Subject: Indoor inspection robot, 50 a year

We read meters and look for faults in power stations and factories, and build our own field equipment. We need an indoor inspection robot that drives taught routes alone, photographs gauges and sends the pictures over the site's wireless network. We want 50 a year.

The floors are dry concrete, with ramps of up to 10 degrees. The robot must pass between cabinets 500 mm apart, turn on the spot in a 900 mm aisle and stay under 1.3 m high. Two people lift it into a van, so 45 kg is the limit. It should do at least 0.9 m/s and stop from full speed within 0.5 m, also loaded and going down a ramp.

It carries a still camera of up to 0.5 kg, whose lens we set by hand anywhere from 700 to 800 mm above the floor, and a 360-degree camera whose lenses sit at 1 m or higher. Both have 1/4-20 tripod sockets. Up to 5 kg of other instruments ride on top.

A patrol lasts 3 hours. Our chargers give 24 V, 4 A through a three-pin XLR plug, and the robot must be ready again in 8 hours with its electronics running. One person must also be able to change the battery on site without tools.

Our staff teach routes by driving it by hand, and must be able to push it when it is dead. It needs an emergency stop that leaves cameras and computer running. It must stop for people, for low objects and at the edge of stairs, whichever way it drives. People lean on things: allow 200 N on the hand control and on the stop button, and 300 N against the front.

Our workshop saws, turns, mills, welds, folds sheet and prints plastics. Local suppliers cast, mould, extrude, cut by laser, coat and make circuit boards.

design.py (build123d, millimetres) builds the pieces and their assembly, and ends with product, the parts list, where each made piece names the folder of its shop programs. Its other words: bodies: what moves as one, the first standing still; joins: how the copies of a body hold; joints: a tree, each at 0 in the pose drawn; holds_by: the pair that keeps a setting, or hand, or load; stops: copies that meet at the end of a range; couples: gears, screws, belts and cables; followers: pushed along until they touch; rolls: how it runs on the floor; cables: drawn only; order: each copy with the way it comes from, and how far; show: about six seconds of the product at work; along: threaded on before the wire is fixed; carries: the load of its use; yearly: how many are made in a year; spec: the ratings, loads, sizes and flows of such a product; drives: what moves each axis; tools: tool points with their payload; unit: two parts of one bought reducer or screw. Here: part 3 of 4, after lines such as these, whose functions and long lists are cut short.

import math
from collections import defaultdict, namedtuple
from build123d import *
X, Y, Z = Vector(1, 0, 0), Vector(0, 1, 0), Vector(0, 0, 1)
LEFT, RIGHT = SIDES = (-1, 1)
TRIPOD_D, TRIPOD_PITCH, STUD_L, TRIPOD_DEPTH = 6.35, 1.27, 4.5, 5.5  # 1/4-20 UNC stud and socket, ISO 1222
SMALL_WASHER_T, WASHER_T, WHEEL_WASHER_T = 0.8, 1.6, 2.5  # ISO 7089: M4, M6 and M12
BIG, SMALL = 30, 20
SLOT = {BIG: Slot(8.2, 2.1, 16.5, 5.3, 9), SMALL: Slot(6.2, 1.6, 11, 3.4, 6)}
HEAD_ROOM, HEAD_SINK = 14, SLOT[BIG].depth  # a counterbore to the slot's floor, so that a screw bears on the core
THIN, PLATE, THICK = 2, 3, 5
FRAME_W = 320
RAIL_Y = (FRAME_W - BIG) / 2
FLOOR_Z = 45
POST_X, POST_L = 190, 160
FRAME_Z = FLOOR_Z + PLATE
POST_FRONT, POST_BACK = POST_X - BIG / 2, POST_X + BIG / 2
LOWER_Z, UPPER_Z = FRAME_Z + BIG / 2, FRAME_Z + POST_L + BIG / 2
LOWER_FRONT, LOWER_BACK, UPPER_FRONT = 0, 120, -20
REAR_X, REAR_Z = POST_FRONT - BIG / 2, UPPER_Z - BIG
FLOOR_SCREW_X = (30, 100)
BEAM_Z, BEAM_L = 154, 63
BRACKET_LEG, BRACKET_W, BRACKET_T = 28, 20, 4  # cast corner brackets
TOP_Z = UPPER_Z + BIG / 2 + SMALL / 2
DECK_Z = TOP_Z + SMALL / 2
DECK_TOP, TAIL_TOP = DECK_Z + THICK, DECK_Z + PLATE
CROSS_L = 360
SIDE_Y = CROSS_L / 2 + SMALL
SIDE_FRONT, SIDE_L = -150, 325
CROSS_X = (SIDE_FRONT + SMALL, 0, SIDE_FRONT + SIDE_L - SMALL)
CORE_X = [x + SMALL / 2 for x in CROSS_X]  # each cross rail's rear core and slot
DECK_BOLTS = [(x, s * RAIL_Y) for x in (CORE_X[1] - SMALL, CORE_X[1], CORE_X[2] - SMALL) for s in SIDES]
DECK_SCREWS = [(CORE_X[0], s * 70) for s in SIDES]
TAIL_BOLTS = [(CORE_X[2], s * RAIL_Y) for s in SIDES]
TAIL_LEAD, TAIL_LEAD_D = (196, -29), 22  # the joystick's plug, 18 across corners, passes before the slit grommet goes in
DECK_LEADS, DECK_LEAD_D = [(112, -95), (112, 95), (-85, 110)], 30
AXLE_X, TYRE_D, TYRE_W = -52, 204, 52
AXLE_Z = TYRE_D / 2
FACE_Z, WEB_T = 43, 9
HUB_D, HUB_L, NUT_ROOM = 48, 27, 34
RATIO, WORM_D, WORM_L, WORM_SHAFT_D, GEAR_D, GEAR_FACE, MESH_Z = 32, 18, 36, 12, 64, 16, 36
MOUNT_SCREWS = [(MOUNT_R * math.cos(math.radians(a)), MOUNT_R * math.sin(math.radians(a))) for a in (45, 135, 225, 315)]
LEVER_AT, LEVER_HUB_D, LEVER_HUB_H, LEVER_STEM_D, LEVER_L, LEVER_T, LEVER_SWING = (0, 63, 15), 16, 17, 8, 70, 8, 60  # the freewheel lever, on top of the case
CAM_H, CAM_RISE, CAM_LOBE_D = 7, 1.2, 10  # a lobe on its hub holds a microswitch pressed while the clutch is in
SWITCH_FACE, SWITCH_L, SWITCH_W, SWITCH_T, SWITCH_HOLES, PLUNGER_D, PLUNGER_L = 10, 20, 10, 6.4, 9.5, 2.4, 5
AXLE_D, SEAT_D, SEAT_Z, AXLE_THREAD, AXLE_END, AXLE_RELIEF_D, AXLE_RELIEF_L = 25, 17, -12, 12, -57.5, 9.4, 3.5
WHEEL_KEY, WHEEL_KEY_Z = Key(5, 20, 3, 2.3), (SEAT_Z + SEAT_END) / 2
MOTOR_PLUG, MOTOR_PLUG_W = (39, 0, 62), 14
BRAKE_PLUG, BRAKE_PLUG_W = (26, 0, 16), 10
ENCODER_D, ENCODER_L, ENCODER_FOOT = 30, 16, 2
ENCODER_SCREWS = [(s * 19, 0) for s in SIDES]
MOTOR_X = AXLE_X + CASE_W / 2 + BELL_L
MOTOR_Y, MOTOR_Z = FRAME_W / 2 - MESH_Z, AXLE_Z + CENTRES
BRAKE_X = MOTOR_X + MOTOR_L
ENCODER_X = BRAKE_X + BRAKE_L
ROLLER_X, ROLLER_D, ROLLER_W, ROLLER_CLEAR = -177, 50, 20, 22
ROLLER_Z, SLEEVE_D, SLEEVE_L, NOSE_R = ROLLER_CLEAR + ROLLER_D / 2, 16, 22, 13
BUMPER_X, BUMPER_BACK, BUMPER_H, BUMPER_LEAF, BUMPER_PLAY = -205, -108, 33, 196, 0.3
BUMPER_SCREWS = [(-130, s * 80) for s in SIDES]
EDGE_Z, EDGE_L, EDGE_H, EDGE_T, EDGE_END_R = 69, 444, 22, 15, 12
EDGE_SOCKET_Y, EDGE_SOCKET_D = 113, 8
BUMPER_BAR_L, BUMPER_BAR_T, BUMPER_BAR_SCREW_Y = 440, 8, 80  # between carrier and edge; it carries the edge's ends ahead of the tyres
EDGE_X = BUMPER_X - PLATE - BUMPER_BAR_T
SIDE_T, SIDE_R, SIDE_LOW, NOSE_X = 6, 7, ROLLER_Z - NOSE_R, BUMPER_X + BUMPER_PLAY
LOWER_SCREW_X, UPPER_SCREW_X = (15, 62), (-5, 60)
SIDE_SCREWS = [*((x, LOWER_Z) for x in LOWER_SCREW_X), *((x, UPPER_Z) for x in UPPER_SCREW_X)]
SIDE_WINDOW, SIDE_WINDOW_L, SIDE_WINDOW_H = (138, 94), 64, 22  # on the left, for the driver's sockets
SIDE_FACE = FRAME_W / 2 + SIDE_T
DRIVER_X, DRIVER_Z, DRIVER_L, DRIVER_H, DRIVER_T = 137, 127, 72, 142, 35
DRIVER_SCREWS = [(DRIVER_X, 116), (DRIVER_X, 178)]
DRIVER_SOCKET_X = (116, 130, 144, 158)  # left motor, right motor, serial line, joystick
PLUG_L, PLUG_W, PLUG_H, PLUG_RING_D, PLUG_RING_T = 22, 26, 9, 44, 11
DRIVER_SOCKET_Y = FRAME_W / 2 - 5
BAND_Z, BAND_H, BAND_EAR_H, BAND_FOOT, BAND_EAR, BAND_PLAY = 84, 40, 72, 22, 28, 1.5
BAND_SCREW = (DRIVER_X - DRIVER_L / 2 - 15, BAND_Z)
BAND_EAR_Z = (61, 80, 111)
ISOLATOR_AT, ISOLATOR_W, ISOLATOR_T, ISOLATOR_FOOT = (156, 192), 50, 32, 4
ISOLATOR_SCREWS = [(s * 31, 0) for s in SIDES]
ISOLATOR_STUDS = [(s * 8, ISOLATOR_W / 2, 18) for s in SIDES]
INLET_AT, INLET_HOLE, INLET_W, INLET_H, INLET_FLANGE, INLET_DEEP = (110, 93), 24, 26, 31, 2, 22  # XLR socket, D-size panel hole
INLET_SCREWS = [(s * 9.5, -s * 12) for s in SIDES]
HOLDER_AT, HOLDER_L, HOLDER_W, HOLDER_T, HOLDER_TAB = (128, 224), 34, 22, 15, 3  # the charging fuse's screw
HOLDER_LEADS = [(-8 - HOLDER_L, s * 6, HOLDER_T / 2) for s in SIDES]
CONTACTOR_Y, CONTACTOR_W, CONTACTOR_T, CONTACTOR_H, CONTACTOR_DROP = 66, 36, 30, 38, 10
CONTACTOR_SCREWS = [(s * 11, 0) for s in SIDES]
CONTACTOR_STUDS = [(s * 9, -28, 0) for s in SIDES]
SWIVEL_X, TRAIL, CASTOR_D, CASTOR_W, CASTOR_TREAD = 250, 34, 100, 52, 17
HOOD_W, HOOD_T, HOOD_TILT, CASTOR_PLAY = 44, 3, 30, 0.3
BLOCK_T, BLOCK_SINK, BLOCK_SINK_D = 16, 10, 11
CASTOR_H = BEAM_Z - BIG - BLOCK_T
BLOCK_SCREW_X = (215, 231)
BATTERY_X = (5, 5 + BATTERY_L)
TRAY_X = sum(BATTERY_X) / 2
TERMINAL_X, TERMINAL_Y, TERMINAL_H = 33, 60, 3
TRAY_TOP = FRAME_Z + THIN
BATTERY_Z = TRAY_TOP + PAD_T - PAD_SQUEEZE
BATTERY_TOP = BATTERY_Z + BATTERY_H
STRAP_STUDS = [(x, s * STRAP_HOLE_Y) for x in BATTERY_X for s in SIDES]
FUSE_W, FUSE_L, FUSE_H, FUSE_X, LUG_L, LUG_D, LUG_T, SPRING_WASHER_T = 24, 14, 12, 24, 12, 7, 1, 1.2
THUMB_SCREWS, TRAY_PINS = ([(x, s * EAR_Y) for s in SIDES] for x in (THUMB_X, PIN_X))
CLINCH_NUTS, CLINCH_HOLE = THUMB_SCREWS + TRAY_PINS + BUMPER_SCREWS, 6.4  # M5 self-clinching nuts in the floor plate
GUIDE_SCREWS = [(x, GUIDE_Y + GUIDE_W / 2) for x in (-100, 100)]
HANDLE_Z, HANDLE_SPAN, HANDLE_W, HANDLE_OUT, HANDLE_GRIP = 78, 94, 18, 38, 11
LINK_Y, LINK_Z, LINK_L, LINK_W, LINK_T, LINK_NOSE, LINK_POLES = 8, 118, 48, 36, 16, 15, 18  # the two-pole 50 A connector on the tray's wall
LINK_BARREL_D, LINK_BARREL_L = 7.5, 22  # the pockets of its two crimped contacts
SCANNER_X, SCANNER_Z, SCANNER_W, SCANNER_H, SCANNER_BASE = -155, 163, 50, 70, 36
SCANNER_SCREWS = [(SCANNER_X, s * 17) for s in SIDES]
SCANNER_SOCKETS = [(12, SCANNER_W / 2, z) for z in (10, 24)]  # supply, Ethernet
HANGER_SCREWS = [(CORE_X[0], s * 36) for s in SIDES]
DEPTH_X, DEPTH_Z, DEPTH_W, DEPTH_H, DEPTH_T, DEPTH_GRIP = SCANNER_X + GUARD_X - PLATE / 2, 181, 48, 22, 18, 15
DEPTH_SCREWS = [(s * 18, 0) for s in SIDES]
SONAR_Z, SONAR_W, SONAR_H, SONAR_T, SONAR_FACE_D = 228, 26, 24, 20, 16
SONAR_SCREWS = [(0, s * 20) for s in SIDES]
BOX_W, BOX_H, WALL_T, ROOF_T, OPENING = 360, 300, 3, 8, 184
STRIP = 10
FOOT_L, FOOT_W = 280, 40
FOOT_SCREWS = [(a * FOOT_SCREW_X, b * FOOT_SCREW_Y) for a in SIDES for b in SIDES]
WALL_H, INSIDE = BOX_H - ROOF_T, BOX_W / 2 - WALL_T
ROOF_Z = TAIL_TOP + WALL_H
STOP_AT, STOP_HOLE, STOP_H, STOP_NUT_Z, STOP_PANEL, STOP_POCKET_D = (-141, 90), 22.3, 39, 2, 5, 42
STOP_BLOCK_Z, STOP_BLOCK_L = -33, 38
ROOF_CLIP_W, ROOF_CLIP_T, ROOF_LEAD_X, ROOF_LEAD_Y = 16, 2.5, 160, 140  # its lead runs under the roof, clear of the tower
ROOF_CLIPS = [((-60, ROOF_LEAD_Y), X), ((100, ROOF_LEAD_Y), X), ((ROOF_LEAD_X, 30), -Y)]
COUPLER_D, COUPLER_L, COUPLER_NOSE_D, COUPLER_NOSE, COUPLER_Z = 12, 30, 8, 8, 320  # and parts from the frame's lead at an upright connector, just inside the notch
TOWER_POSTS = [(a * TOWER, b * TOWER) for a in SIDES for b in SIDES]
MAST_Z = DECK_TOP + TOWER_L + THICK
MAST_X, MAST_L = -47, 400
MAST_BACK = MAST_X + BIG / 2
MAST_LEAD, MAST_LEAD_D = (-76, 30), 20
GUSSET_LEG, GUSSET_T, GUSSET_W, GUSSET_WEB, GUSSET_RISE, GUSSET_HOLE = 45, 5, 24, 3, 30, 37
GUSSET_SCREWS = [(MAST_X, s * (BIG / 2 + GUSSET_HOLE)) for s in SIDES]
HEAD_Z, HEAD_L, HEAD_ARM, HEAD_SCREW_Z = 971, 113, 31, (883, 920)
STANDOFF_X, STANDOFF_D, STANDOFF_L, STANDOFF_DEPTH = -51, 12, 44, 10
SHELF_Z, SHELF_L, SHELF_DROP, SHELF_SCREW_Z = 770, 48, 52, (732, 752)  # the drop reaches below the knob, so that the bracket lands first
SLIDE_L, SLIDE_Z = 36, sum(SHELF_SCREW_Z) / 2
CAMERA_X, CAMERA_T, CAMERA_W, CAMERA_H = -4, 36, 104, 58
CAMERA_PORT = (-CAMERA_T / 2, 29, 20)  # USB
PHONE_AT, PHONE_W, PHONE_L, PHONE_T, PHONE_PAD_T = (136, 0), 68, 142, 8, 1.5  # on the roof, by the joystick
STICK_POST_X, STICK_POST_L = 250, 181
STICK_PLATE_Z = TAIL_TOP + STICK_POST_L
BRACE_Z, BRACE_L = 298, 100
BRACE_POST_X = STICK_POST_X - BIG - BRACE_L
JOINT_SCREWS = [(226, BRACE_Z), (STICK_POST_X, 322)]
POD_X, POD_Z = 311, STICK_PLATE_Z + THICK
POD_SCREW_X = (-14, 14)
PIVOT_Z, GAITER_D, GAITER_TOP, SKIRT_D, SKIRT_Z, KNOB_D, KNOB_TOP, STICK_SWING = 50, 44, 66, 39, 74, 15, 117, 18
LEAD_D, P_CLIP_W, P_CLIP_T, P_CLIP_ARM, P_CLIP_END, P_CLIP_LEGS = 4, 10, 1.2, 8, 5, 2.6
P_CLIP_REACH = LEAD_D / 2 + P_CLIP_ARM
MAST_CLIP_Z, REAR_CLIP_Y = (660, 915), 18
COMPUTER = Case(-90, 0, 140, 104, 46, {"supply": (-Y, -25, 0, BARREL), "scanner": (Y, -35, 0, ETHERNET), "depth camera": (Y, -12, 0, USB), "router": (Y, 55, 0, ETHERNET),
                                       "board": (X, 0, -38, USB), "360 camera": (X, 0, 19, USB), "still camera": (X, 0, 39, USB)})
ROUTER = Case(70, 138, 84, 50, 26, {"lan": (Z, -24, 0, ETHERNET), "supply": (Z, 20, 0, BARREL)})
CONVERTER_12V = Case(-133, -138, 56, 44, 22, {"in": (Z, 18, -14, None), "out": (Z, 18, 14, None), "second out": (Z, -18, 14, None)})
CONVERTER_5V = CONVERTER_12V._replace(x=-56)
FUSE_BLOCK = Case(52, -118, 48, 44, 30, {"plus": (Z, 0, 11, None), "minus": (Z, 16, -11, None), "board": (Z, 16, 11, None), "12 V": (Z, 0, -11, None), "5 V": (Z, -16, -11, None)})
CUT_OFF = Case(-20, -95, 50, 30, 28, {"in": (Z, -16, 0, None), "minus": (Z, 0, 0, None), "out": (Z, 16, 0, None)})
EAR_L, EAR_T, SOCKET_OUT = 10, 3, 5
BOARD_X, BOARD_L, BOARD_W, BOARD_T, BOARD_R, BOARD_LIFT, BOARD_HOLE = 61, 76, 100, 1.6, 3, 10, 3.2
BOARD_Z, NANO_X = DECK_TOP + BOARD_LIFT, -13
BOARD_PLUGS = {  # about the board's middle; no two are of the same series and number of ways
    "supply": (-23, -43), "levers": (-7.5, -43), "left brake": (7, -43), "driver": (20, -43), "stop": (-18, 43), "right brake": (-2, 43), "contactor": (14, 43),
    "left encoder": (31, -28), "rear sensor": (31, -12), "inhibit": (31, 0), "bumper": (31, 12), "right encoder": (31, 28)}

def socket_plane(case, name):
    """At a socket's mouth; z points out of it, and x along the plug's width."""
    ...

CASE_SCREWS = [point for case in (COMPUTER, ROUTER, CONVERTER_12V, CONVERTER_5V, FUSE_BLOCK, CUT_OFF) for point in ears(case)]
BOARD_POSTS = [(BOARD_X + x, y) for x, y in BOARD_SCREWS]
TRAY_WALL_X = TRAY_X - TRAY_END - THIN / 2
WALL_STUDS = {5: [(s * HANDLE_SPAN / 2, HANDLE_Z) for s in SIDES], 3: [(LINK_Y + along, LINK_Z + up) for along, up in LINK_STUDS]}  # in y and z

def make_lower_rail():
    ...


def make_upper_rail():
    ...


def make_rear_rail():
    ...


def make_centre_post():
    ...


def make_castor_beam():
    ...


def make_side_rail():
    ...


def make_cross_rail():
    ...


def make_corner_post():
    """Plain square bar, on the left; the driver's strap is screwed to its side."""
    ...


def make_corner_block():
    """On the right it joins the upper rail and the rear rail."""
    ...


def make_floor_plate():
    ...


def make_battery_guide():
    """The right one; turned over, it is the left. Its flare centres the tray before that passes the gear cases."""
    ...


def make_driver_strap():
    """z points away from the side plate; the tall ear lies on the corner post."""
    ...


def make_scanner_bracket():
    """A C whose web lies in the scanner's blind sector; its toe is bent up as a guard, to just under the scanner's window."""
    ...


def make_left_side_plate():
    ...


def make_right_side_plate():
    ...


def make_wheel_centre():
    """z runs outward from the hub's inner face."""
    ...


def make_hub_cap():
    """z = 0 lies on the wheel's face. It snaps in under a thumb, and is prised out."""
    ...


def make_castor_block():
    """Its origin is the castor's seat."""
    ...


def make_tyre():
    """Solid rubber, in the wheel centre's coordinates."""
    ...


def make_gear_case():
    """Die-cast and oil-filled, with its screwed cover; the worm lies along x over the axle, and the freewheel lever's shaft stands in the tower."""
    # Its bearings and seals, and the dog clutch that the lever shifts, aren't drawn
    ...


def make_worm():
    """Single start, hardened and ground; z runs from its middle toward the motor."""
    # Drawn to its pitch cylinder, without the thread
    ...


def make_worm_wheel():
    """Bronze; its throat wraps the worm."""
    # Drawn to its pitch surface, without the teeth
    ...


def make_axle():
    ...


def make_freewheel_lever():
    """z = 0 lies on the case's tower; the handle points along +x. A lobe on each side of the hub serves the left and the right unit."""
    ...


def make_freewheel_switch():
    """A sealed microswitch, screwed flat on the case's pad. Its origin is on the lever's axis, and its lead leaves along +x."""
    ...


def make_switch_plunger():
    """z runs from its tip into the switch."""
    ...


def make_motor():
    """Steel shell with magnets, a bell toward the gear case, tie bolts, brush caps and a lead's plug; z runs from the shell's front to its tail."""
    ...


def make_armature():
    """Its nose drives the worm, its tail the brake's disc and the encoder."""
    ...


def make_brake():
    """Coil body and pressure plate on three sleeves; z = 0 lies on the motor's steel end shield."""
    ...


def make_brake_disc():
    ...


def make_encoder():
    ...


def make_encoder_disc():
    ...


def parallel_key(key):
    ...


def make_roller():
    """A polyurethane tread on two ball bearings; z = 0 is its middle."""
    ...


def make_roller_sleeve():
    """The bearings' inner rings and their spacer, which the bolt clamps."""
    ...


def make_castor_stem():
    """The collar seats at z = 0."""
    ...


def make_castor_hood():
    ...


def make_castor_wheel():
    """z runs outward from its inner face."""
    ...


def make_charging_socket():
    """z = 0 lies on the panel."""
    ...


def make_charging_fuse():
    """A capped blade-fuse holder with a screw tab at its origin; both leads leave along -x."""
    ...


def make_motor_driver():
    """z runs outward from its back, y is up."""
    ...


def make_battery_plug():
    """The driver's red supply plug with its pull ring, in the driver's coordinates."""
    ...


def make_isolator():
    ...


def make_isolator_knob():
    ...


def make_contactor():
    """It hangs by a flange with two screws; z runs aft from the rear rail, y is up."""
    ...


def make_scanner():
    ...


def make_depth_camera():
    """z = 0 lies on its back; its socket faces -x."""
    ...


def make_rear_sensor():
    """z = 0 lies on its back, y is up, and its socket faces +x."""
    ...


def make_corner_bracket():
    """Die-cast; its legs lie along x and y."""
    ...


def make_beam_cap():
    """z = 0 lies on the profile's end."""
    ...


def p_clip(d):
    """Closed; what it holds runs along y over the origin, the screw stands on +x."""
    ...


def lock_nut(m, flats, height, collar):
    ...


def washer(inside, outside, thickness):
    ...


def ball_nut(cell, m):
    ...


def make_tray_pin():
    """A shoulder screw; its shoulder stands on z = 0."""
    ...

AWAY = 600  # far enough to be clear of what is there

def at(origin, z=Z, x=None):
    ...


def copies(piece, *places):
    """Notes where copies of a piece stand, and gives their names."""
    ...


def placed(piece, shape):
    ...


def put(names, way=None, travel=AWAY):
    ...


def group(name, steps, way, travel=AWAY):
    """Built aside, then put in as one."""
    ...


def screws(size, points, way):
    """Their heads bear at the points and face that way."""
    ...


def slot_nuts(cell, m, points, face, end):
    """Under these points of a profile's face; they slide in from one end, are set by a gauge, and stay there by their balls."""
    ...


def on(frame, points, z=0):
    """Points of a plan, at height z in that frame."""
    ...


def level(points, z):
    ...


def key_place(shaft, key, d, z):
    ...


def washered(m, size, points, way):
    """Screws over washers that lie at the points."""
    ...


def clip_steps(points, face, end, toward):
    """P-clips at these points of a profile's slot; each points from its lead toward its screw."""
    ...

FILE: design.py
def floor_steps():
    rails = [(x, s * RAIL_Y) for x in FLOOR_SCREW_X for s in SIDES]
    return [
        put(copies("Floor plate", Pos(0, 0, FLOOR_Z))),
        put(copies("Clinch nut", *[at(point, -Z) for point in level(CLINCH_NUTS, FLOOR_Z)]), -Z, 20),
        put(copies("Tray pin", *[Pos(point) for point in level(TRAY_PINS, FRAME_Z)]), Z, 20),
        put(copies("Battery guide", at((0, 0, FRAME_Z + THICK), -Z, X), Pos(0, 0, FRAME_Z)), Z),
        screws("Button screw M5x8", [(x, s * y, FLOOR_Z) for x, y in GUIDE_SCREWS for s in SIDES], -Z),
        put(copies("Lower rail", *[at((LOWER_FRONT, s * RAIL_Y, LOWER_Z), X, Z) for s in SIDES]), Z),
        slot_nuts(BIG, 6, level(rails, FRAME_Z), -Z, -X),
        *[slot_nuts(BIG, 6, [(x, s * FRAME_W / 2, LOWER_Z) for x in LOWER_SCREW_X], s * Y, -X) for s in SIDES],
        screws("Button screw M6x10", level(rails, FLOOR_Z), -Z),
        put(copies("Corner post", Pos(POST_X, -RAIL_Y, FRAME_Z)), Z),
        screws("Button screw M8x20", [(POST_X, -RAIL_Y, FLOOR_Z)], -Z)]


def coupler_steps():
    """The frame's half of the stop lead's connector, in its clip on the brace rail's left side."""
    screw_at = Vector(ROOF_LEAD_X - COUPLER_D / 2 - P_CLIP_ARM, -BIG / 2, BRACE_Z)
    return [slot_nuts(BIG, 4, [screw_at], -Y, X),
            put(copies("Socket clip", at((ROOF_LEAD_X, -BIG / 2, BRACE_Z), -Y, -X)), -Y, 20),
            put(copies("Stop socket", COUPLER), Z, 50),
            *washered(4, "Button screw M4x10", [screw_at - Y * P_CLIP_LEGS], -Y)]


def bumper_steps():
    """It closes the pack's way, and comes off with two thumb screws and the plug on its back."""
    return [
        *group("bumper", [
            put(copies("Bumper carrier", Pos(0, 0, FRAME_Z))),
            put(copies("Bumper bar", Pos(BUMPER_X - PLATE, 0, EDGE_Z)), -X),
            screws("Button screw M5x10", [(BUMPER_X, s * BUMPER_BAR_SCREW_Y, EDGE_Z) for s in SIDES], X),
            put(copies("Contact edge", Pos(EDGE_X, 0, EDGE_Z)), -X, 50)], -X),
        {"put": copies("Thumb screw M5x8", *[Pos(point) for point in level(BUMPER_SCREWS, FRAME_Z + PLATE)]), "path": [list(Z * 45), list(-X * 200)]}]


def battery_steps():
    """The pack is strapped, wired and booted on the bench. It slides in at the front, under the scanner; two thumb screws and one plug are all that tie it to the frame."""
    on_wall = lambda m, out: [at((TRAY_WALL_X - out, y, z), -X, Y) for y, z in WALL_STUDS[m]]
    (plus, link_front), (link_rear, minus) = TERMINALS
    lugs = [at(point, Z, way) for point, way in ((plus, -Y), (link_front, -Y), (link_rear, -Y), (minus, -X))]
    return [
        *group("battery pack", [
            put(copies("Battery tray", Pos(TRAY_X, 0, FRAME_Z))),
            put(copies("Clinch stud M5", *[Pos(point) for point in level(STRAP_STUDS, FRAME_Z)]), -Z, 20),
            put(copies("Clinch stud M5", *on_wall(5, -THIN)) + copies("Clinch stud M3", *on_wall(3, -THIN)), X, 30),
            put(copies("Pack handle", at((TRAY_WALL_X, 0, HANDLE_Z), -X, Y)) + copies("Pack socket", LINK), -X),
            put(copies("Lock nut M5", *on_wall(5, PLATE)) + copies("Lock nut M3", *on_wall(3, LINK_T)), -X, 50),
            put(copies("Battery pad", Pos(TRAY_X, 0, TRAY_TOP)), Z),
            *[put(copies("Battery", Pos(x, 0, BATTERY_Z)), Z) for x in BATTERY_X],
            put(copies("Battery strap", *[at((x, 0, TRAY_TOP), Z, Y) for x in BATTERY_X]), Z),
            put(copies("Lock nut M5", *[Pos(point) for point in level(STRAP_STUDS, TRAY_TOP + PLATE)]), Z, 20),
            put(copies("Main fuse", lugs[0]) + copies("Battery lug", *lugs[1:]), Z),
            put(copies("Spring washer M5", *[lug * Pos(0, 0, LUG_T) for lug in lugs]), Z, 20),
            screws("Cap screw M5x10", [lug.position + Z * (LUG_T + SPRING_WASHER_T) for lug in lugs], Z),
            put(copies("Terminal boot", *[lug * Pos(0, 0, -TERMINAL_H) for lug in lugs]), Z, 30)], -X),
        screws("Thumb screw M5x8", level(THUMB_SCREWS, TRAY_TOP), Z),
        {"put": copies("Pack plug", LINK), "path": [list(-Y * (LINK_NOSE + 5)), list(-X * 20), list(Z * 10), list(-X * 200)]}]


def rear_steps():
    """The rear rail carries the centre post, and that the castor's beam."""
    beam_low, sunk = BEAM_Z - BIG, REAR_X - BIG / 2 + HEAD_SINK
    block = [(x, 0) for x in BLOCK_SCREW_X]
    bolt = lambda y: washered(6, "Cap screw M6x30", [(sunk, y, REAR_Z)], -X)
    return [
        *group("rear frame", [
            put(copies("Centre post", Pos(POST_X, 0, beam_low))),
            put(copies("Castor beam", at((POST_BACK, 0, BEAM_Z), X, Z)), X),
            screws("Cap screw M8x35", [(POST_FRONT + HEAD_SINK, 0, BEAM_Z + s * BIG / 2) for s in SIDES], -X),
            slot_nuts(BIG, 6, level(block, beam_low), -Z, X),
            put(copies("Castor block", Pos(SWIVEL_X, 0, CASTOR_H)), -Z),
            screws("Cap screw M6x12", level(block, CASTOR_H + BLOCK_SINK), -Z),
            put(copies("Beam cap", at((POST_BACK + BEAM_L, 0, BEAM_Z), X, Z)), X, 20),
            slot_nuts(BIG, 4, on(SONAR, SONAR_SCREWS), X, Z),
            put(copies("Rear sensor", SONAR), X),
            *washered(4, "Button screw M4x10", on(SONAR, SONAR_SCREWS, EAR_T), X),
            slot_nuts(BIG, 6, [(POST_FRONT, 0, REAR_Z)], -X, Z),
            *[slot_nuts(BIG, 6, [(POST_X, s * BIG / 2, REAR_Z)], s * Y, Z) for s in SIDES],
            put(copies("Rear rail", at((REAR_X, -FRAME_W / 2, REAR_Z), Y, X)), -X),
            *bolt(0),
            *[slot_nuts(BIG, 6, [(POST_FRONT, s * BIG, REAR_Z)], X, s * Y) for s in SIDES],
            slot_nuts(BIG, 6, on(CONTACTOR, CONTACTOR_SCREWS), X, Y),
            put(copies("Corner bracket", *[at((POST_FRONT, s * BIG / 2, REAR_Z), s * Z, X) for s in SIDES]), X),
            screws("Button screw M6x10", [(POST_FRONT + BRACKET_T, s * BIG, REAR_Z) for s in SIDES], X),
            *[screws("Button screw M6x10", [(POST_X, s * (BIG / 2 + BRACKET_T), REAR_Z)], s * Y) for s in SIDES],
            put(copies("Contactor", CONTACTOR), X),
            screws("Button screw M6x10", on(CONTACTOR, CONTACTOR_SCREWS, PLATE), X),
            *clip_steps([(REAR_X, REAR_CLIP_Y, REAR_Z + BIG / 2)], Z, Y, X),
            put(copies("Corner block", Pos(POST_X, RAIL_Y, REAR_Z - BIG / 2)), X),
            *bolt(RAIL_Y)], Z),
        *bolt(-RAIL_Y),
        put(copies("Upper rail", *[at((UPPER_FRONT, s * RAIL_Y, UPPER_Z), X, -Z) for s in SIDES]), Z),
        screws("Cap screw M8x35", [(POST_X, s * RAIL_Y, UPPER_Z + BIG / 2 - HEAD_SINK) for s in SIDES], Z),
        *[slot_nuts(BIG, 6, [(x, s * FRAME_W / 2, UPPER_Z) for x in UPPER_SCREW_X], s * Y, -X) for s in SIDES],
        slot_nuts(BIG, 6, level(DECK_BOLTS + TAIL_BOLTS, UPPER_Z + BIG / 2), Z, -X)]


def along_worm(side, x, way=X):
    """A frame on the worm's axis; its own x points down."""
    return at((x, side * MOTOR_Y, MOTOR_Z), way, -Z)


def axle_frame(side):
    return at((AXLE_X, side * FRAME_W / 2, AXLE_Z), -side * Y, -X)


def lever_foot(side):
    _, up, inward = LEVER_AT
    return Vector(AXLE_X, side * (FRAME_W / 2 - inward), AXLE_Z + up)


def switch_frame(side):
    """On the freewheel lever's foot; its x points inward."""
    return at(lever_foot(side), Z, -side * Y)


def roller_middle(side):
    return Vector(ROLLER_X, side * (FRAME_W - SLEEVE_L) / 2, ROLLER_Z)


def gearmotor_steps(side):
    """It is bought as a left or a right unit, with its brake, its freewheel lever and the lever's switch; the encoder is screwed to the brake."""
    axle, case = axle_frame(side), at((AXLE_X, side * FRAME_W / 2, AXLE_Z), -side * Y, side * X)
    motor, brake, encoder = (along_worm(side, x) for x in (MOTOR_X, BRAKE_X, ENCODER_X))
    plunger = switch_frame(side) * at((LEVER_HUB_D / 2 + CAM_RISE, 0, SWITCH_T / 2), X)
    return [
        put(copies("Gear case", case) + copies("Axle", axle) + copies("Worm wheel", axle * Pos(0, 0, MESH_Z)) + copies("Worm", along_worm(side, AXLE_X))
            + copies("Freewheel lever", at(lever_foot(side), Z, -X)) + copies("Freewheel switch", switch_frame(side)) + copies("Switch plunger", plunger)
            + copies("Motor", motor) + copies("Armature", motor) + copies("Brake", brake) + copies("Brake disc", brake)),
        put(copies("Encoder", encoder) + copies("Encoder disc", encoder), X),
        screws("Cap screw M3x6", on(encoder, ENCODER_SCREWS, ENCODER_FOOT), X)]


def drive_steps(side):
    """Each side plate goes onto its tab with its gearmotor and roller; the left one carries the driver, the right one isolator and charging socket."""
    name, out = SIDE_NAMES[side], side * Y
    plate = put(copies(f"{name.capitalize()} side plate", at((0, side * FRAME_W / 2, 0), out, -side * X)))
    if side == LEFT:
        fittings = [put(copies("Motor driver", DRIVER) + copies("Battery plug", DRIVER), out),
                    screws("Button screw M4x12", [(x, -FRAME_W / 2, z) for x, z in DRIVER_SCREWS], Y)]
    else:
        fittings = [put(copies("Isolator", ISOLATOR) + copies("Isolator knob", ISOLATOR), out),
                    screws("Button screw M4x10", on(ISOLATOR, ISOLATOR_SCREWS, ISOLATOR_FOOT), out),
                    put(copies("Charging socket", INLET) + copies("Charging fuse", HOLDER), out),
                    screws("Button screw M3x8", on(INLET, INLET_SCREWS, INLET_FLANGE), out),
                    screws("Button screw M4x8", on(HOLDER, [(0, 0)], HOLDER_TAB), out)]
    roller = at(roller_middle(side), -out)
    return [
        *group(f"{name} drive", [
            plate, *fittings,
            put(copies("Anti-tip roller", roller) + copies("Roller sleeve", roller), -out),
            screws("Button screw M8x40", [(ROLLER_X, side * SIDE_FACE, ROLLER_Z)], out),
            put(copies("Lock nut M8", roller * Pos(0, 0, SLEEVE_L / 2)), -out, 20),
            *group(f"{name} gearmotor", gearmotor_steps(side), -out),
            screws("Cap screw M6x16", on(axle_frame(side), MOUNT_SCREWS, -SIDE_T), out)], out),
        screws("Countersunk screw M6x12", [(x, side * SIDE_FACE, z) for x, z in SIDE_SCREWS], out)]


def driver_strap_steps():
    return [
        put(copies("Driver strap", at((DRIVER_X, -SIDE_FACE, BAND_Z), -Y, X)), -Y),
        screws("Button screw M5x8", [(BAND_SCREW[0], -SIDE_FACE - THIN, BAND_SCREW[1])], -Y),
        screws("Button screw M6x10", [(POST_X, -FRAME_W / 2 - THIN, z) for z in BAND_EAR_Z], -Y)]


def wheel_steps(side):
    out, hub = side * Y, at((AXLE_X, side * (FRAME_W / 2 - SEAT_Z), AXLE_Z), side * Y, -X)
    return [
        put(copies("Key 5x5x20", key_place(axle_frame(side), WHEEL_KEY, SEAT_D, WHEEL_KEY_Z)), -X),
        *group(f"{SIDE_NAMES[side]} wheel", [put(copies("Wheel centre", hub)), put(copies("Tyre", hub), -out)], out),
        put(copies("Washer M12", hub * Pos(0, 0, HUB_L)), out),
        put(copies("Lock nut M12", hub * Pos(0, 0, HUB_L + WHEEL_WASHER_T)), out),
        put(copies("Hub cap", hub * Pos(0, 0, FACE_Z)), out)]


def castor_steps():
    """Its stem is screwed in with threadlocker."""
    seat_place = Pos(SWIVEL_X, 0, CASTOR_H)
    wheels = [at((SWIVEL_X + TRAIL, s * (CASTOR_W / 2 - CASTOR_TREAD + CASTOR_PLAY), CASTOR_D / 2), s * Y) for s in SIDES]
    return [put(copies("Castor stem", seat_place) + copies("Castor hood", seat_place) + copies("Castor wheel", *wheels), -Z)]


def top_frame_steps():
    low, scanner = TOP_Z - SMALL / 2, Pos(SCANNER_X, 0, SCANNER_Z)
    return group("top frame", [
        put(copies("Cross rail", *[at((x, -CROSS_L / 2, TOP_Z), Y, X) for x in CROSS_X])),
        slot_nuts(SMALL, 5, level(DECK_SCREWS, DECK_Z), Z, -Y),
        slot_nuts(SMALL, 5, level(HANGER_SCREWS, low), -Z, -Y),
        *[step for s in SIDES for step in (
            put(copies("Side rail", at((SIDE_FRONT, s * SIDE_Y, TOP_Z), X, Y)), s * Y),
            screws("Button screw M5x50", [(x, s * (SIDE_Y + SMALL), TOP_Z) for x in CORE_X], s * Y))],
        slot_nuts(SMALL, 4, level(FOOT_SCREWS, DECK_Z), Z, -X),
        put(copies("Scanner bracket", scanner), -Z),
        screws("Button screw M5x8", level(HANGER_SCREWS, low - PLATE), -Z),
        put(copies("Laser scanner", scanner), -Y),
        screws("Button screw M4x8", level(SCANNER_SCREWS, SCANNER_Z - PLATE), -Z),
        put(copies("Depth camera", DEPTH), -X),
        screws("Cap screw M3x20", on(DEPTH, DEPTH_SCREWS, DEPTH_GRIP), -X)], Z)

def deck_steps():
    on_deck = lambda case: Pos(case.x, case.y, DECK_TOP)
    brace_front = BRACE_POST_X - BIG / 2
    return [
        *group("tail", [
            put(copies("Tail plate", Pos(0, 0, DECK_Z))),
            put(copies("Tail grommet", Pos(*TAIL_LEAD, TAIL_TOP)), Z),
            put(copies("Joystick post", Pos(STICK_POST_X, 0, TAIL_TOP)), Z),
            screws("Button screw M8x20", [(STICK_POST_X, 0, DECK_Z)], -Z)], Z),
        screws("Button screw M6x30", level(TAIL_BOLTS, TAIL_TOP), Z),
        screws("Button screw M8x20", [(POST_X, 0, TAIL_TOP)], Z),
        *group("deck", [
            put(copies("Deck", Pos(0, 0, DECK_Z))),
            put(copies("Deck grommet", *[Pos(x, y, DECK_TOP) for x, y in DECK_LEADS]), Z),
            put(copies("Brace post", Pos(BRACE_POST_X, 0, DECK_TOP)), Z),
            screws("Button screw M8x20", [(BRACE_POST_X, 0, DECK_Z)], -Z),
            put(copies("Brace rail", at((brace_front + BIG, 0, BRACE_Z), X, Z)), X),
            screws("Cap screw M8x35", [(brace_front + HEAD_SINK, 0, BRACE_Z)], -X),
            *coupler_steps(),
            *[slot_nuts(BIG, 6, [(JOINT_SCREWS[0][0], s * BIG / 2, BRACE_Z)], s * Y, X) for s in SIDES],
            put(copies("Tower post", *[Pos(x, y, DECK_TOP) for x, y in TOWER_POSTS]), Z),
            screws("Button screw M5x16", level(TOWER_POSTS, DECK_Z), -Z)], Z),
        *washered(6, "Button screw M6x35", level(DECK_BOLTS, DECK_TOP), Z),
        screws("Button screw M5x10", level(DECK_SCREWS, DECK_TOP), Z),
        put(copies("Computer", on_deck(COMPUTER)) + copies("Router", on_deck(ROUTER)) + copies("Fuse block", on_deck(FUSE_BLOCK))
            + copies("Converter 12 V", on_deck(CONVERTER_12V)) + copies("Converter 5 V", on_deck(CONVERTER_5V)) + copies("Battery cut-off", on_deck(CUT_OFF)), Z),
        *washered(4, "Button screw M4x8", level(CASE_SCREWS, DECK_TOP + EAR_T), Z),
        put(copies("Board standoff", *[Pos(x, y, DECK_TOP) for x, y in BOARD_POSTS]), Z),
        put(copies("Control board", Pos(BOARD_X, 0, BOARD_Z)), Z),
        screws("Cap screw M3x6", level(BOARD_POSTS, BOARD_Z + BOARD_T), Z),
        *[step for owner, case in (("Computer-1", COMPUTER), ("Router-1", ROUTER)) for step in plug_steps(owner, case)]]


def plug_steps(owner, case):
    """The leads are plugged in when their case is screwed down."""
    steps = []
    for name, (way, _, _, plug) in case.sockets.items():
        names = copies(plug.name, Pos(case.x, case.y, DECK_TOP) * Location(socket_plane(case, name)))
        PLUGGED.append([*names, owner, "press"])
        steps.append({"put": names, "path": [list(way * (SOCKET_OUT + 1)), list(Z * AWAY)]})
    return steps


def joystick_steps():
    front = STICK_POST_X - BIG / 2
    nut, side_screw = (front - GUSSET_HOLE, 0, STICK_PLATE_Z - GUSSET_T), (front, 0, STICK_PLATE_Z - GUSSET_HOLE)
    return [
        *[step for s in SIDES for step in (
            slot_nuts(BIG, 6, [(STICK_POST_X, s * BIG / 2, JOINT_SCREWS[1][1])], s * Y, Z),
            put(copies("Joining plate", at((0, s * BIG / 2 + (PLATE if s == RIGHT else 0), 0), -Y, X)), s * Y),
            screws("Black screw M6x10", [(x, s * (BIG / 2 + PLATE), z) for x, z in JOINT_SCREWS], s * Y))],
        slot_nuts(BIG, 6, [side_screw], -X, Z),
        put(copies("Gusset", at((front, 0, STICK_PLATE_Z), -Y, -X)), Z),
        screws("Button screw M6x12", [Vector(side_screw) - X * GUSSET_T], -X),
        put(copies("Joystick plate", Pos(0, 0, STICK_PLATE_Z)), Z),
        screws("Button screw M8x20", [(STICK_POST_X, 0, POD_Z)], Z),
        screws("Button screw M6x20", [(nut[0], 0, POD_Z)], Z),
        put(copies("Lock nut M6", at(nut, -Z)), -Z, 20),
        put(copies("Joystick pod", Pos(POD_X, 0, POD_Z)) + copies("Joystick lever", Pos(POD_X, 0, POD_Z + PIVOT_Z)), Z),
        screws("Button screw M5x12", [(POD_X + x, 0, STICK_PLATE_Z) for x in POD_SCREW_X], -Z)]


def mast_steps():
    upper = MAST_Z + GUSSET_HOLE
    return [
        *group("mast", [
            put(copies("Top plate", Pos(0, 0, MAST_Z - THICK))),
            put(copies("Mast grommet", Pos(*MAST_LEAD, MAST_Z)), Z),
            put(copies("Mast", Pos(MAST_X, 0, MAST_Z)), Z),
            screws("Button screw M8x20", [(MAST_X, 0, MAST_Z - THICK)], -Z),
            *[step for s in SIDES for step in (
                slot_nuts(BIG, 6, [(MAST_X, s * BIG / 2, upper)], s * Y, Z),
                put(copies("Gusset", at((MAST_X, s * BIG / 2, MAST_Z), s * X, s * Y)), Z),
                screws("Button screw M6x12", [(MAST_X, s * (BIG / 2 + GUSSET_T), upper)], s * Y))],
            screws("Button screw M6x20", level(GUSSET_SCREWS, MAST_Z + GUSSET_T), Z),
            put(copies("Lock nut M6", *[at(point, -Z) for point in level(GUSSET_SCREWS, MAST_Z - THICK)]), -Z, 20),
            *clip_steps([(MAST_X, BIG / 2, z) for z in MAST_CLIP_Z], Y, Z, X)], Z),
        screws("Countersunk screw M5x16", level(TOWER_POSTS, MAST_Z), Z)]


def box_steps():
    """The box is cemented and wired aside, and lowered over the mast; its one plug is pushed home through the notch."""
    corner = INSIDE - STRIP / 2
    return [
        *group("box", [
            put(copies("Roof", Pos(0, 0, ROOF_Z))),
            put(copies("Left wall", at((0, -INSIDE, TAIL_TOP), -Y, X)) + copies("Right wall", at((0, INSIDE, TAIL_TOP), Y, -X)), -Z),
            put(copies("Front wall", at((-INSIDE, 0, TAIL_TOP), -X, -Y)) + copies("Rear wall", at((INSIDE, 0, TAIL_TOP), X, Y)), -Z),
            put(copies("Corner strip", *[Pos(a * corner, b * corner, TAIL_TOP) for b in SIDES for a in SIDES]), -Z),
            put(copies("Batten", *[at((-FOOT_L / 2, s * corner, TAIL_TOP + STRIP / 2), X, Z) for s in SIDES]), -Z),
            put(copies("Box foot", *[at((0, s * (INSIDE - STRIP), DECK_Z), Z, s * X) for s in SIDES]), -Z),
            put(copies("Stop button", BUTTON) + copies("Stop button head", BUTTON), Z),
            put(copies("Stop button nut", BUTTON * Pos(0, 0, STOP_NUT_Z - STOP_PANEL)), -Z),
            put(copies("Stop contacts", BUTTON), -Z),
            put(copies("Roof clip", *[at((x, y, ROOF_Z), -Z, way) for (x, y), way in ROOF_CLIPS]), -Z)], Z, 800),
        {"put": copies("Stop plug", COUPLER), "path": [list(Z * (COUPLER_NOSE + 20)), list(X * 40), list(-Y * 300)]},
        *washered(4, "Button screw M4x8", level(FOOT_SCREWS, TAIL_TOP), Z)]


def camera_steps():
    shelf, head = [(MAST_BACK, 0, z) for z in SHELF_SCREW_Z], [(MAST_BACK, 0, z) for z in HEAD_SCREW_Z]
    camera = Pos(CAMERA_X, 0, SHELF_Z)
    steps = [
        put(copies("Slide block", at((MAST_BACK - SLOT[BIG].lip, 0, SLIDE_Z), X, Z)), Z),
        put(copies("Camera bracket", Pos(MAST_BACK, 0, SHELF_Z)), X),
        screws("Button screw M6x10", [Vector(shelf[1]) + X * PLATE], X),  # left slightly slack in threadlocker, as it only guides
        put(copies("Camera knob", at(Vector(shelf[0]) + X * PLATE, X)), X, 20),
        put(copies("Still camera", camera), Z),
        put(copies("Tripod screw", at((CAMERA_X, 0, SHELF_Z - PLATE), -Z)), -Z, 20)]
    CARRIAGE.extend(name for step in steps for name in step["put"])
    return [
        *steps,
        slot_nuts(BIG, 6, head, X, Z),
        *group("head", [
            put(copies("Head bracket", Pos(MAST_BACK, 0, HEAD_Z))),
            put(copies("Camera standoff", Pos(STANDOFF_X, 0, HEAD_Z)), Z),
            screws("Button screw M6x12", [(STANDOFF_X, 0, HEAD_Z - THICK)], -Z),
            put(copies("Tripod stud", Pos(STANDOFF_X, 0, HEAD_Z + STANDOFF_L + STUD_L)), Z, 20),  # set to its height with threadlocker
            put(copies("360 camera", Pos(STANDOFF_X, 0, HEAD_Z + STANDOFF_L)), Z)], X),
        screws("Button screw M6x12", [Vector(point) + X * THICK for point in head], X),
        put(copies("Phone pad", Pos(*PHONE_AT, ROOF_Z + ROOF_T)), Z, 150),
        put(copies("Phone", Pos(*PHONE_AT, ROOF_Z + ROOF_T + PHONE_PAD_T)), Z, 150)]


SIDE_NAMES = {LEFT: "left", RIGHT: "right"}
DRIVER = at((DRIVER_X, -SIDE_FACE, DRIVER_Z), -Y, X)
ISOLATOR = at((ISOLATOR_AT[0], SIDE_FACE, ISOLATOR_AT[1]), Y, -Z)  # its studs point forward
INLET, HOLDER = (at((x, SIDE_FACE, z), Y, way) for (x, z), way in ((INLET_AT, -X), (HOLDER_AT, X)))
DEPTH, SONAR = at((DEPTH_X, 0, DEPTH_Z), -X, -Y), at((POST_BACK, 0, SONAR_Z), X, Y)
BUTTON = Pos(*STOP_AT, ROOF_Z + ROOF_T)
COUPLER = Pos(ROOF_LEAD_X, -(BIG + COUPLER_D) / 2 - P_CLIP_T, COUPLER_Z)
LINK = at((TRAY_WALL_X, LINK_Y, LINK_Z), -X, Y)
CONTACTOR = at((POST_FRONT, CONTACTOR_Y, REAR_Z), X, Y)
TERMINALS = [[Vector(x + s * TERMINAL_X, TERMINAL_Y, BATTERY_TOP + TERMINAL_H) for s in SIDES] for x in BATTERY_X]  # plus, minus
CARRIAGE = []  # what slides on the mast with the still camera
PLUGGED = []  # each plug on the deck, and the case whose socket grips it
ORDER = [*floor_steps(), *rear_steps(), *drive_steps(LEFT), *drive_steps(RIGHT), *driver_strap_steps(), *wheel_steps(LEFT), *wheel_steps(RIGHT), *castor_steps(),
         *top_frame_steps(), *deck_steps(), *joystick_steps(), *mast_steps(), *box_steps(), *camera_steps(), *battery_steps(), *bumper_steps()]



BLACK, RED, GREY, BLUE = "black rubber", "red plastic", "grey plastic", "blue plastic"


def lead(d, finish, *corners, body="frame"):
    """A cable along straight runs, bent as gently as they allow."""
    points = [Vector(corner) for corner in corners]
    runs = [b - a for a, b in zip(points, points[1:])]
    ways = [run.normalized() for run in runs]
    turns = [0, *(math.tan(math.radians(a.get_angle(b)) / 2) for a, b in zip(ways, ways[1:])), 0]
    room = [0.94 * run.length / (a + b) if a + b else 0 for run, a, b in zip(runs, turns, turns[1:])]
    through = [(points[0], ways[0])]
    for k in range(1, len(runs)):
        reach = turns[k] * min(room[k - 1], room[k], 25 * d)
        through.append((points[k] - ways[k - 1] * reach, ways[k - 1]))
        if reach > 0.01:
            through.append((points[k] + ways[k] * reach, ways[k]))
    through.append((points[-1], ways[-1]))
    return {"d": d, "finish": finish, "through": [[body, list(point), list(way)] for point, way in through]}


def out_of(case, name, reach):
    """A socket's mouth, the tail of its plug, and the first corner of its lead."""
    way, _, _, plug = case.sockets[name]
    mouth = Vector(case.x, case.y, DECK_TOP) + socket_plane(case, name).origin
    return [mouth, mouth + way * plug.length, mouth + way * (plug.length + reach)] if plug else [mouth, mouth + way * reach]


def into(case, name, reach):
    return out_of(case, name, reach)[::-1]


def to_board(name, z, aside=0):
    x, y = BOARD_PLUGS[name]
    return [(BOARD_X + x + aside, y, z), (BOARD_X + x + aside, y, BOARD_Z + BOARD_T)]


def riser(hole, angle, low, high, off=7):
    """Up through one of the deck's grommets, off its middle."""
    point = Vector(DECK_LEADS[hole]) + (X * off).rotate(Axis.Z, angle)
    return [point + Z * low, point + Z * high]


def clipped(middle, way):
    """Straight through a P-clip."""
    return [middle + s * way * P_CLIP_W / 2 for s in SIDES]


def spot(frame, point, lift=(0, 0, 0)):
    return (frame * Pos(point) * Pos(lift)).position


def link_pole(pole, x, lift=0):
    """Where a lead leaves the pack's connector; pole 1, the upper one, is plus."""
    return Vector(TRAY_WALL_X - LINK_T / 2 - lift, LINK_Y + x, LINK_Z + pole * LINK_POLES / 2)


def pack_leads():
    """These come out with the pack."""
    (plus, link_front), (link_rear, minus) = TERMINALS
    barrel, fuse = Vector(0, -LUG_L, LUG_D / 2), plus + (-FUSE_W / 2, -FUSE_X, FUSE_H / 2)
    tail_plus, tail_minus, last = link_pole(1, LINK_L - LINK_BARREL_L), link_pole(-1, LINK_L - LINK_BARREL_L), minus + (-LUG_L, 0, LUG_D / 2)
    return [
        lead(4.5, BLACK, link_front + barrel, link_front + barrel - Y * 8, link_front + barrel - Y * 24, link_rear + barrel - Y * 24, link_rear + barrel - Y * 8, link_rear + barrel),
        lead(4.5, RED, fuse, (tail_plus.X, fuse.Y, fuse.Z), (tail_plus.X, 72, fuse.Z), (tail_plus.X, 72, tail_plus.Z), tail_plus),
        lead(4.5, BLACK, last, last - X * 8, last - X * 20, (TRAY_X + 30, 80, 156), (tail_minus.X, 80, 156), (tail_minus.X, 80, tail_minus.Z), tail_minus)]


def supply_leads():
    """Unplugged, the pack's plug is laid on the left gear case, out of the pack's way."""
    plus, minus, second = link_pole(1, LINK_NOSE - LINK_L), link_pole(-1, LINK_NOSE - LINK_L, -2.4), link_pole(-1, LINK_NOSE - LINK_L, 2.4)
    iso_in, iso_out = (spot(ISOLATOR, stud, Y * SOCKET_OUT) for stud in ISOLATOR_STUDS)
    switched, live = (spot(CONTACTOR, stud, -Z * SOCKET_OUT) for stud in CONTACTOR_STUDS)
    clip = Vector(REAR_X - P_CLIP_REACH, REAR_CLIP_Y, REAR_Z + BIG / 2 + P_CLIP_T + LEAD_D / 2)
    plug_minus, plug_plus = (spot(DRIVER, (x - DRIVER_L / 2, (DRIVER_H + PLUG_H) / 2, (DRIVER_T - PLUG_W) / 2)) for x in (6, 16))
    return [
        lead(4.5, RED, plus, plus - Y * 20, (plus.X, -45, iso_in.Z), (30, -45, iso_in.Z), (iso_in.X - 16, 39, iso_in.Z), iso_in - X * 16, iso_in),
        lead(4.5, RED, iso_out, iso_out - X * 16, (iso_out.X - 16, 100, iso_out.Z), live - (48, 0, 2.5), live - (0, 0, 2.5)),
        lead(4.5, RED, switched, switched - X * 30, (plug_plus.X, 10, plug_plus.Z), plug_plus),
        lead(4.5, BLACK, minus, minus - Y * 32, (minus.X, -57, 190), (70, -70, 190), (plug_minus.X, -110, plug_minus.Z), plug_minus),
        lead(LEAD_D, RED, live + Z * 2.5, live + (-34, 0, 2.5), (130, 66, clip.Z), clip + Y * 26, *clipped(clip, -Y), clip - Y * 26, (100, -54, 214), *riser(0, 180, 214, 352),
             *into(CUT_OFF, "in", 56)),
        lead(LEAD_D, RED, *out_of(CUT_OFF, "out", 26), *into(FUSE_BLOCK, "plus", 24)),
        lead(2.5, BLACK, *out_of(CUT_OFF, "minus", 40), *(point + (-2.5, 2.5, 0) for point in into(FUSE_BLOCK, "minus", 38))),
        lead(LEAD_D, BLACK, second, second - Y * 26, (second.X, -51, 196), (60, -56, 198), (94, -96, 208), *riser(0, 252, 226, 322), *into(FUSE_BLOCK, "minus", 24))]


def charging_leads():
    stud = spot(ISOLATOR, ISOLATOR_STUDS[0], (-3, SOCKET_OUT, 3))
    fuse_in, fuse_out = (spot(HOLDER, point) for point in HOLDER_LEADS)
    plus, minus, inhibit = (spot(INLET, (x, y, -INLET_DEEP)) for x, y in ((4, 0), (-4, 0), (0, -5)))
    return [
        lead(LEAD_D, RED, stud, (68, stud.Y, stud.Z), (68, fuse_in.Y, fuse_in.Z), fuse_in),
        lead(3, RED, fuse_out, fuse_out - X * 10, (76, fuse_out.Y, 192), (96, fuse_out.Y, 192), (96, 112, 192), (128, 96, 192), (128, 96, 110), (plus.X, 108, plus.Z), plus),
        lead(3, BLACK, minus, minus - Y * 34, (154, 98, minus.Z), (154, 98, 160), (128, 102, 186), *riser(1, 132, 220, 362), (96, -120, 362),
             *(point + (2.5, -2.5, 0) for point in into(FUSE_BLOCK, "minus", 64))),
        lead(2.5, BLUE, inhibit, inhibit - Y * 42, (159, 96, inhibit.Z), (159, 96, 162), (124, 92, 184), *riser(1, 195, 220, 342), *to_board("inhibit", 342))]


def drive_leads():
    left, right, serial, stick = (Vector(x, -DRIVER_SOCKET_Y, SIDE_WINDOW[1]) for x in DRIVER_SOCKET_X)
    motor = {s: spot(along_worm(s, MOTOR_X), MOTOR_PLUG) - s * Y * MOTOR_PLUG_W / 2 for s in SIDES}
    brake = {s: spot(along_worm(s, BRAKE_X), BRAKE_PLUG) - s * Y * BRAKE_PLUG_W / 2 for s in SIDES}
    encoder = {s: spot(along_worm(s, ENCODER_X), (0, 0, ENCODER_L + SOCKET_OUT)) for s in SIDES}
    coil = spot(CONTACTOR, (CONTACTOR_W / 2, -28, CONTACTOR_T / 2))
    switch = {s: spot(switch_frame(s), (SWITCH_FACE + SWITCH_W, 0, SWITCH_T / 2)) for s in SIDES}
    slack = [(215, -90, 208), (218, -132, 208), (222, -132, 166), (226, -80, 166), (212, -48, 194)]  # one turn of the joystick's lead, under the tail plate
    cores = lambda *corners: [lead(3.6, finish, *[Vector(corner) + Z * lift for corner in corners]) for finish, lift in ((RED, 2), (BLACK, -2))]
    return [
        *cores(left, left + Y * 66, motor[LEFT] + Y * 28, motor[LEFT]),
        *cores(right, right + Y * 52, (164, -80, 106), (164, 89, 104), motor[RIGHT] - Y * 28, motor[RIGHT]),
        lead(LEAD_D, BLACK, serial, serial + Y * 28, (206, -112, 122), (206, -112, 221), *riser(0, -36, 221, 318), (104, -54, 318), *to_board("driver", 318)),
        lead(3.5, BLACK, brake[LEFT], brake[LEFT] + Y * 32, (140, -87, 170), (128, -86, 208), *riser(0, 108, 228, 330), (92, -47, 330), *to_board("left brake", 330)),
        lead(3.5, BLACK, brake[RIGHT], brake[RIGHT] - Y * 32, (140, 87, 180), *riser(1, -108, 224, 334), (92, 47, 334), *to_board("right brake", 334)),
        lead(3, GREY, switch[LEFT], switch[LEFT] + Y * 14, (AXLE_X, -111, 188), (0, -111, 212), (86, -118, 208), (104, -112, 208), *riser(0, 0, 208, 340, off=0), (92, -52, 340), *to_board("levers", 340, -5)),
        lead(3, GREY, switch[RIGHT], switch[RIGHT] - Y * 14, (AXLE_X, 111, 188), (0, 111, 212), (90, 111, 212), *riser(1, 0, 212, 370, off=0), (92, 40, 370), *to_board("levers", 370, 5)),
        lead(4, BLACK, encoder[LEFT], encoder[LEFT] + X * 19, (192, -76, 165), (192, -80, 227), *riser(0, 36, 227, 308), *to_board("left encoder", 308)),
        lead(4, BLACK, encoder[RIGHT], encoder[RIGHT] + X * 17, (187, 114, 190), (187, 84, 227), *riser(1, -36, 227, 308), *to_board("right encoder", 308)),
        lead(LEAD_D, RED, coil, coil + Y * 20, (200, 108, 220), *riser(1, 60, 220, 320), (118, 60, 320), *to_board("contactor", 320)),
        lead(6, BLACK, stick, stick + Y * 24, (170, -90, stick.Z), (215, -90, stick.Z + 6), *slack, (*TAIL_LEAD, 232), (*TAIL_LEAD, 276), (228, -27, 324), (260, -29, 384),
             (POD_X - 13, -33, POD_Z - 12), (POD_X - 13, -33, POD_Z + 5))]


def deck_leads():
    scanner_supply, scanner_data = (Vector(SCANNER_X, SOCKET_OUT, SCANNER_Z) + foot for foot in SCANNER_SOCKETS)
    usb = Vector(BOARD_X - BOARD_L / 2, 0, BOARD_Z + BOARD_T + 5)
    to_computer, to_router, to_scanner = into(COMPUTER, "supply", 13), into(COMPUTER, "router", 18), into(COMPUTER, "scanner", 18)
    from_computer = out_of(COMPUTER, "board", 14)
    above = lambda point, z: (point.X, point.Y, z)
    return [
        lead(3.5, BLACK, *out_of(FUSE_BLOCK, "board", 24), *to_board("supply", 322)),
        lead(3.5, BLACK, *out_of(FUSE_BLOCK, "5 V", 18), *into(CONVERTER_5V, "in", 26)),
        lead(3.5, BLACK, *out_of(FUSE_BLOCK, "12 V", 28), *into(CONVERTER_12V, "in", 36)),
        lead(3.5, BLACK, *out_of(CONVERTER_12V, "out", 24), above(to_computer[0], 314), *to_computer),
        lead(3.5, BLACK, *out_of(CONVERTER_5V, "out", 82), (-10, -60, 372), (30, 100, 372), *into(ROUTER, "supply", 48)),
        lead(5, BLUE, *out_of(ROUTER, "lan", 20), above(to_router[0], 338), *to_router),
        lead(4, BLACK, scanner_supply, scanner_supply + Y * 24, scanner_supply + Y * 42, (-52, 72, 173), (-52, 72, 224), *riser(2, 0, 224, 345), (-151, 90, 345),
             *into(CONVERTER_12V, "second out", 55)),
        lead(5, BLUE, scanner_data, scanner_data + Y * 24, scanner_data + Y * 42, (-92, 72, 187), (-92, 72, 224), *riser(2, 180, 224, 324), above(to_scanner[0], 324), *to_scanner),
        lead(4, GREY, *from_computer, above(from_computer[-1], 316), (usb.X - 34, 0, 316), usb - X * 34, usb - X * 20, usb)]


def sensor_leads():
    edge = Vector(BUMPER_X + SOCKET_OUT, EDGE_SOCKET_Y, EDGE_Z)
    depth, sonar = spot(DEPTH, (-DEPTH_W / 2 - SOCKET_OUT, 0, DEPTH_T / 2)), spot(SONAR, (SONAR_W / 2 + SOCKET_OUT, 0, SONAR_T / 2))
    to_computer, inside = into(COMPUTER, "depth camera", 16), FRAME_W / 2 - 3.5
    return [
        lead(3, BLACK, edge, edge + X * 62, (-106, inside, 76), (-98, inside, 152), (-20, inside, 152), (-20, 140, 196), (-44, 104, 198), (-54, 112, 230), *riser(2, 90, 230, 356),
             (-40, 96, 356), (40, 90, 356), (46, 40, 356), *to_board("bumper", 356)),
        lead(LEAD_D, GREY, depth, (depth.X, 60, depth.Z), (-120, 60, 180), (-72, 60, 180), (-72, 60, 226), *riser(2, -90, 226, 340), (to_computer[0].X - 14, to_computer[0].Y - 6, 340), *to_computer),
        lead(3, BLACK, sonar, sonar + Y * 30, (190, 96, 233), (150, 96, 233), *riser(1, 12, 233, 328), (126, 40, 328), *to_board("rear sensor", 328))]


def stop_leads():
    """The box's half stays with the box. It is pulled from its socket through the notch, and comes out by itself if the box is lifted first."""
    tail, plug = spot(COUPLER, -Z * COUPLER_L), spot(COUPLER, Z * COUPLER_L)
    button, under = spot(BUTTON, (5, STOP_BLOCK_L / 2, STOP_BLOCK_Z)), ROOF_Z - ROOF_CLIP_T - LEAD_D / 2
    first, second, third = (clipped(Vector(x, y, under), way) for (x, y), way in ROOF_CLIPS)
    loop = [(ROOF_LEAD_X, -30, 432), (196, -30, 432), (196, -30, 356), (250, -21, 358), (250, -21, 414), (plug.X, plug.Y, 414)]  # its slack hangs out of the notch
    return [
        lead(LEAD_D, BLACK, tail, tail - Z * 16, tail + (-40, 0, -16), (tail.X - 40, tail.Y, 346), *to_board("stop", 346)),
        lead(LEAD_D, BLACK, button, (button.X, ROOF_LEAD_Y, button.Z), (-100, ROOF_LEAD_Y, under), *first, *second, (ROOF_LEAD_X, ROOF_LEAD_Y, under), *third,
             (ROOF_LEAD_X, -30, under), *loop, plug)]


def camera_leads():
    """The 360-degree camera's lead is clipped to the mast. The still camera's slides in the grommet, and its slack hangs inside the box."""
    x, y = MAST_LEAD
    head = Vector(STANDOFF_X - 9, 6, HEAD_Z + STANDOFF_L)
    clip = Vector(MAST_X - P_CLIP_REACH, BIG / 2 + P_CLIP_T + LEAD_D / 2)
    port, bend = Vector(CAMERA_X, 0, SHELF_Z) + CAMERA_PORT, 18
    sphere = lead(LEAD_D, BLACK, *out_of(COMPUTER, "360 camera", 14), (24, 19, 440), (x - 2, y - 2, 480), (x - 2, y - 2, 570), clip + Z * 630, clip + Z * 980, head - Z * 12, head)
    still = lead(3.5, BLACK, *out_of(COMPUTER, "still camera", 14), (24, 39, 480), (-32, 42, 480), (-32, 42, 350), (x + 2, y + 2, 350), (x + 2, y + 2, MAST_Z + 5))
    still["through"] += [["camera", list(point), list(way)] for point, way in ((port - (42, 0, bend), Z), (port - X * (42 - bend), X), (port, X))]
    return [sphere, still]


if __name__ == "__main__":
    assembly = Compound(children=[
        *placed("Floor plate", make_floor_plate()),  # Floor plate
        *placed("Tray pin", make_tray_pin()),  # Tray pin
        *placed("Battery guide", make_battery_guide()),  # Battery guide
        *placed("Lower rail", make_lower_rail()),  # Lower rail
        *placed("Slot nut 30 M6", ball_nut(BIG, 6)),  # Slot nut 30 M6
        *placed("Corner post", make_corner_post()),  # Corner post
        *placed("Centre post", make_centre_post()),  # Centre post
        *placed("Castor beam", make_castor_beam()),  # Castor beam
        *placed("Castor block", make_castor_block()),  # Castor block
        *placed("Beam cap", make_beam_cap()),  # Beam cap
        *placed("Rear rail", make_rear_rail()),  # Rear rail
        *placed("Washer M6", washer(6.4, 12, WASHER_T)),  # Washer M6
        *placed("Corner bracket", make_corner_bracket()),  # Corner bracket
        *placed("Contactor", make_contactor()),  # Contactor
        *placed("Slot nut 30 M4", ball_nut(BIG, 4)),  # Slot nut 30 M4
        *placed("P-clip", p_clip(LEAD_D)),  # P-clip
        *placed("Rear sensor", make_rear_sensor()),  # Rear sensor
        *placed("Washer M4", washer(4.3, 9, SMALL_WASHER_T)),  # Washer M4
        *placed("Corner block", make_corner_block()),  # Corner block
        *placed("Upper rail", make_upper_rail()),  # Upper rail
        *placed("Left side plate", make_left_side_plate()),  # Left side plate
        *placed("Motor driver", make_motor_driver()),  # Motor driver
        *placed("Battery plug", make_battery_plug()),  # Battery plug
        *placed("Anti-tip roller", make_roller()),  # Anti-tip roller
        *placed("Roller sleeve", make_roller_sleeve()),  # Roller sleeve
        *placed("Lock nut M8", lock_nut(8, 13, 6.8, 9.2)),  # Lock nut M8
        *placed("Axle", make_axle()),  # Axle
        *placed("Worm wheel", make_worm_wheel()),  # Worm wheel
        *placed("Gear case", make_gear_case()),  # Gear case
        *placed("Worm", make_worm()),  # Worm
        *placed("Freewheel lever", make_freewheel_lever()),  # Freewheel lever
        *placed("Freewheel switch", make_freewheel_switch()),  # Freewheel switch
        *placed("Switch plunger", make_switch_plunger()),  # Switch plunger
        *placed("Motor", make_motor()),  # Motor
        *placed("Armature", make_armature()),  # Armature
        *placed("Brake", make_brake()),  # Brake
        *placed("Brake disc", make_brake_disc()),  # Brake disc
        *placed("Encoder", make_encoder()),  # Encoder
        *placed("Encoder disc", make_encoder_disc()),  # Encoder disc
        *placed("Right side plate", make_right_side_plate()),  # Right side plate
        *placed("Isolator", make_isolator()),  # Isolator
        *placed("Isolator knob", make_isolator_knob()),  # Isolator knob
        *placed("Charging socket", make_charging_socket()),  # Charging socket
        *placed("Charging fuse", make_charging_fuse()),  # Charging fuse
        *placed("Driver strap", make_driver_strap()),  # Driver strap
        *placed("Key 5x5x20", parallel_key(WHEEL_KEY)),  # Key 5x5x20
        *placed("Wheel centre", make_wheel_centre()),  # Wheel centre
        *placed("Tyre", make_tyre()),  # Tyre
        *placed("Washer M12", washer(13, 24, WHEEL_WASHER_T)),  # Washer M12
        *placed("Lock nut M12", lock_nut(12, 18, 10.8, 14.4)),  # Lock nut M12
        *placed("Hub cap", make_hub_cap()),  # Hub cap
        *placed("Castor stem", make_castor_stem()),  # Castor stem
        *placed("Castor hood", make_castor_hood()),  # Castor hood
        *placed("Castor wheel", make_castor_wheel()),  # Castor wheel
        *placed("Cross rail", make_cross_rail()),  # Cross rail
        *placed("Slot nut 20 M5", ball_nut(SMALL, 5)),  # Slot nut 20 M5
        *placed("Side rail", make_side_rail()),  # Side rail
        *placed("Slot nut 20 M4", ball_nut(SMALL, 4)),  # Slot nut 20 M4
        *placed("Scanner bracket", make_scanner_bracket()),  # Scanner bracket
        *placed("Laser scanner", make_scanner()),  # Laser scanner
        *placed("Depth camera", make_depth_camera()),  # Depth camera
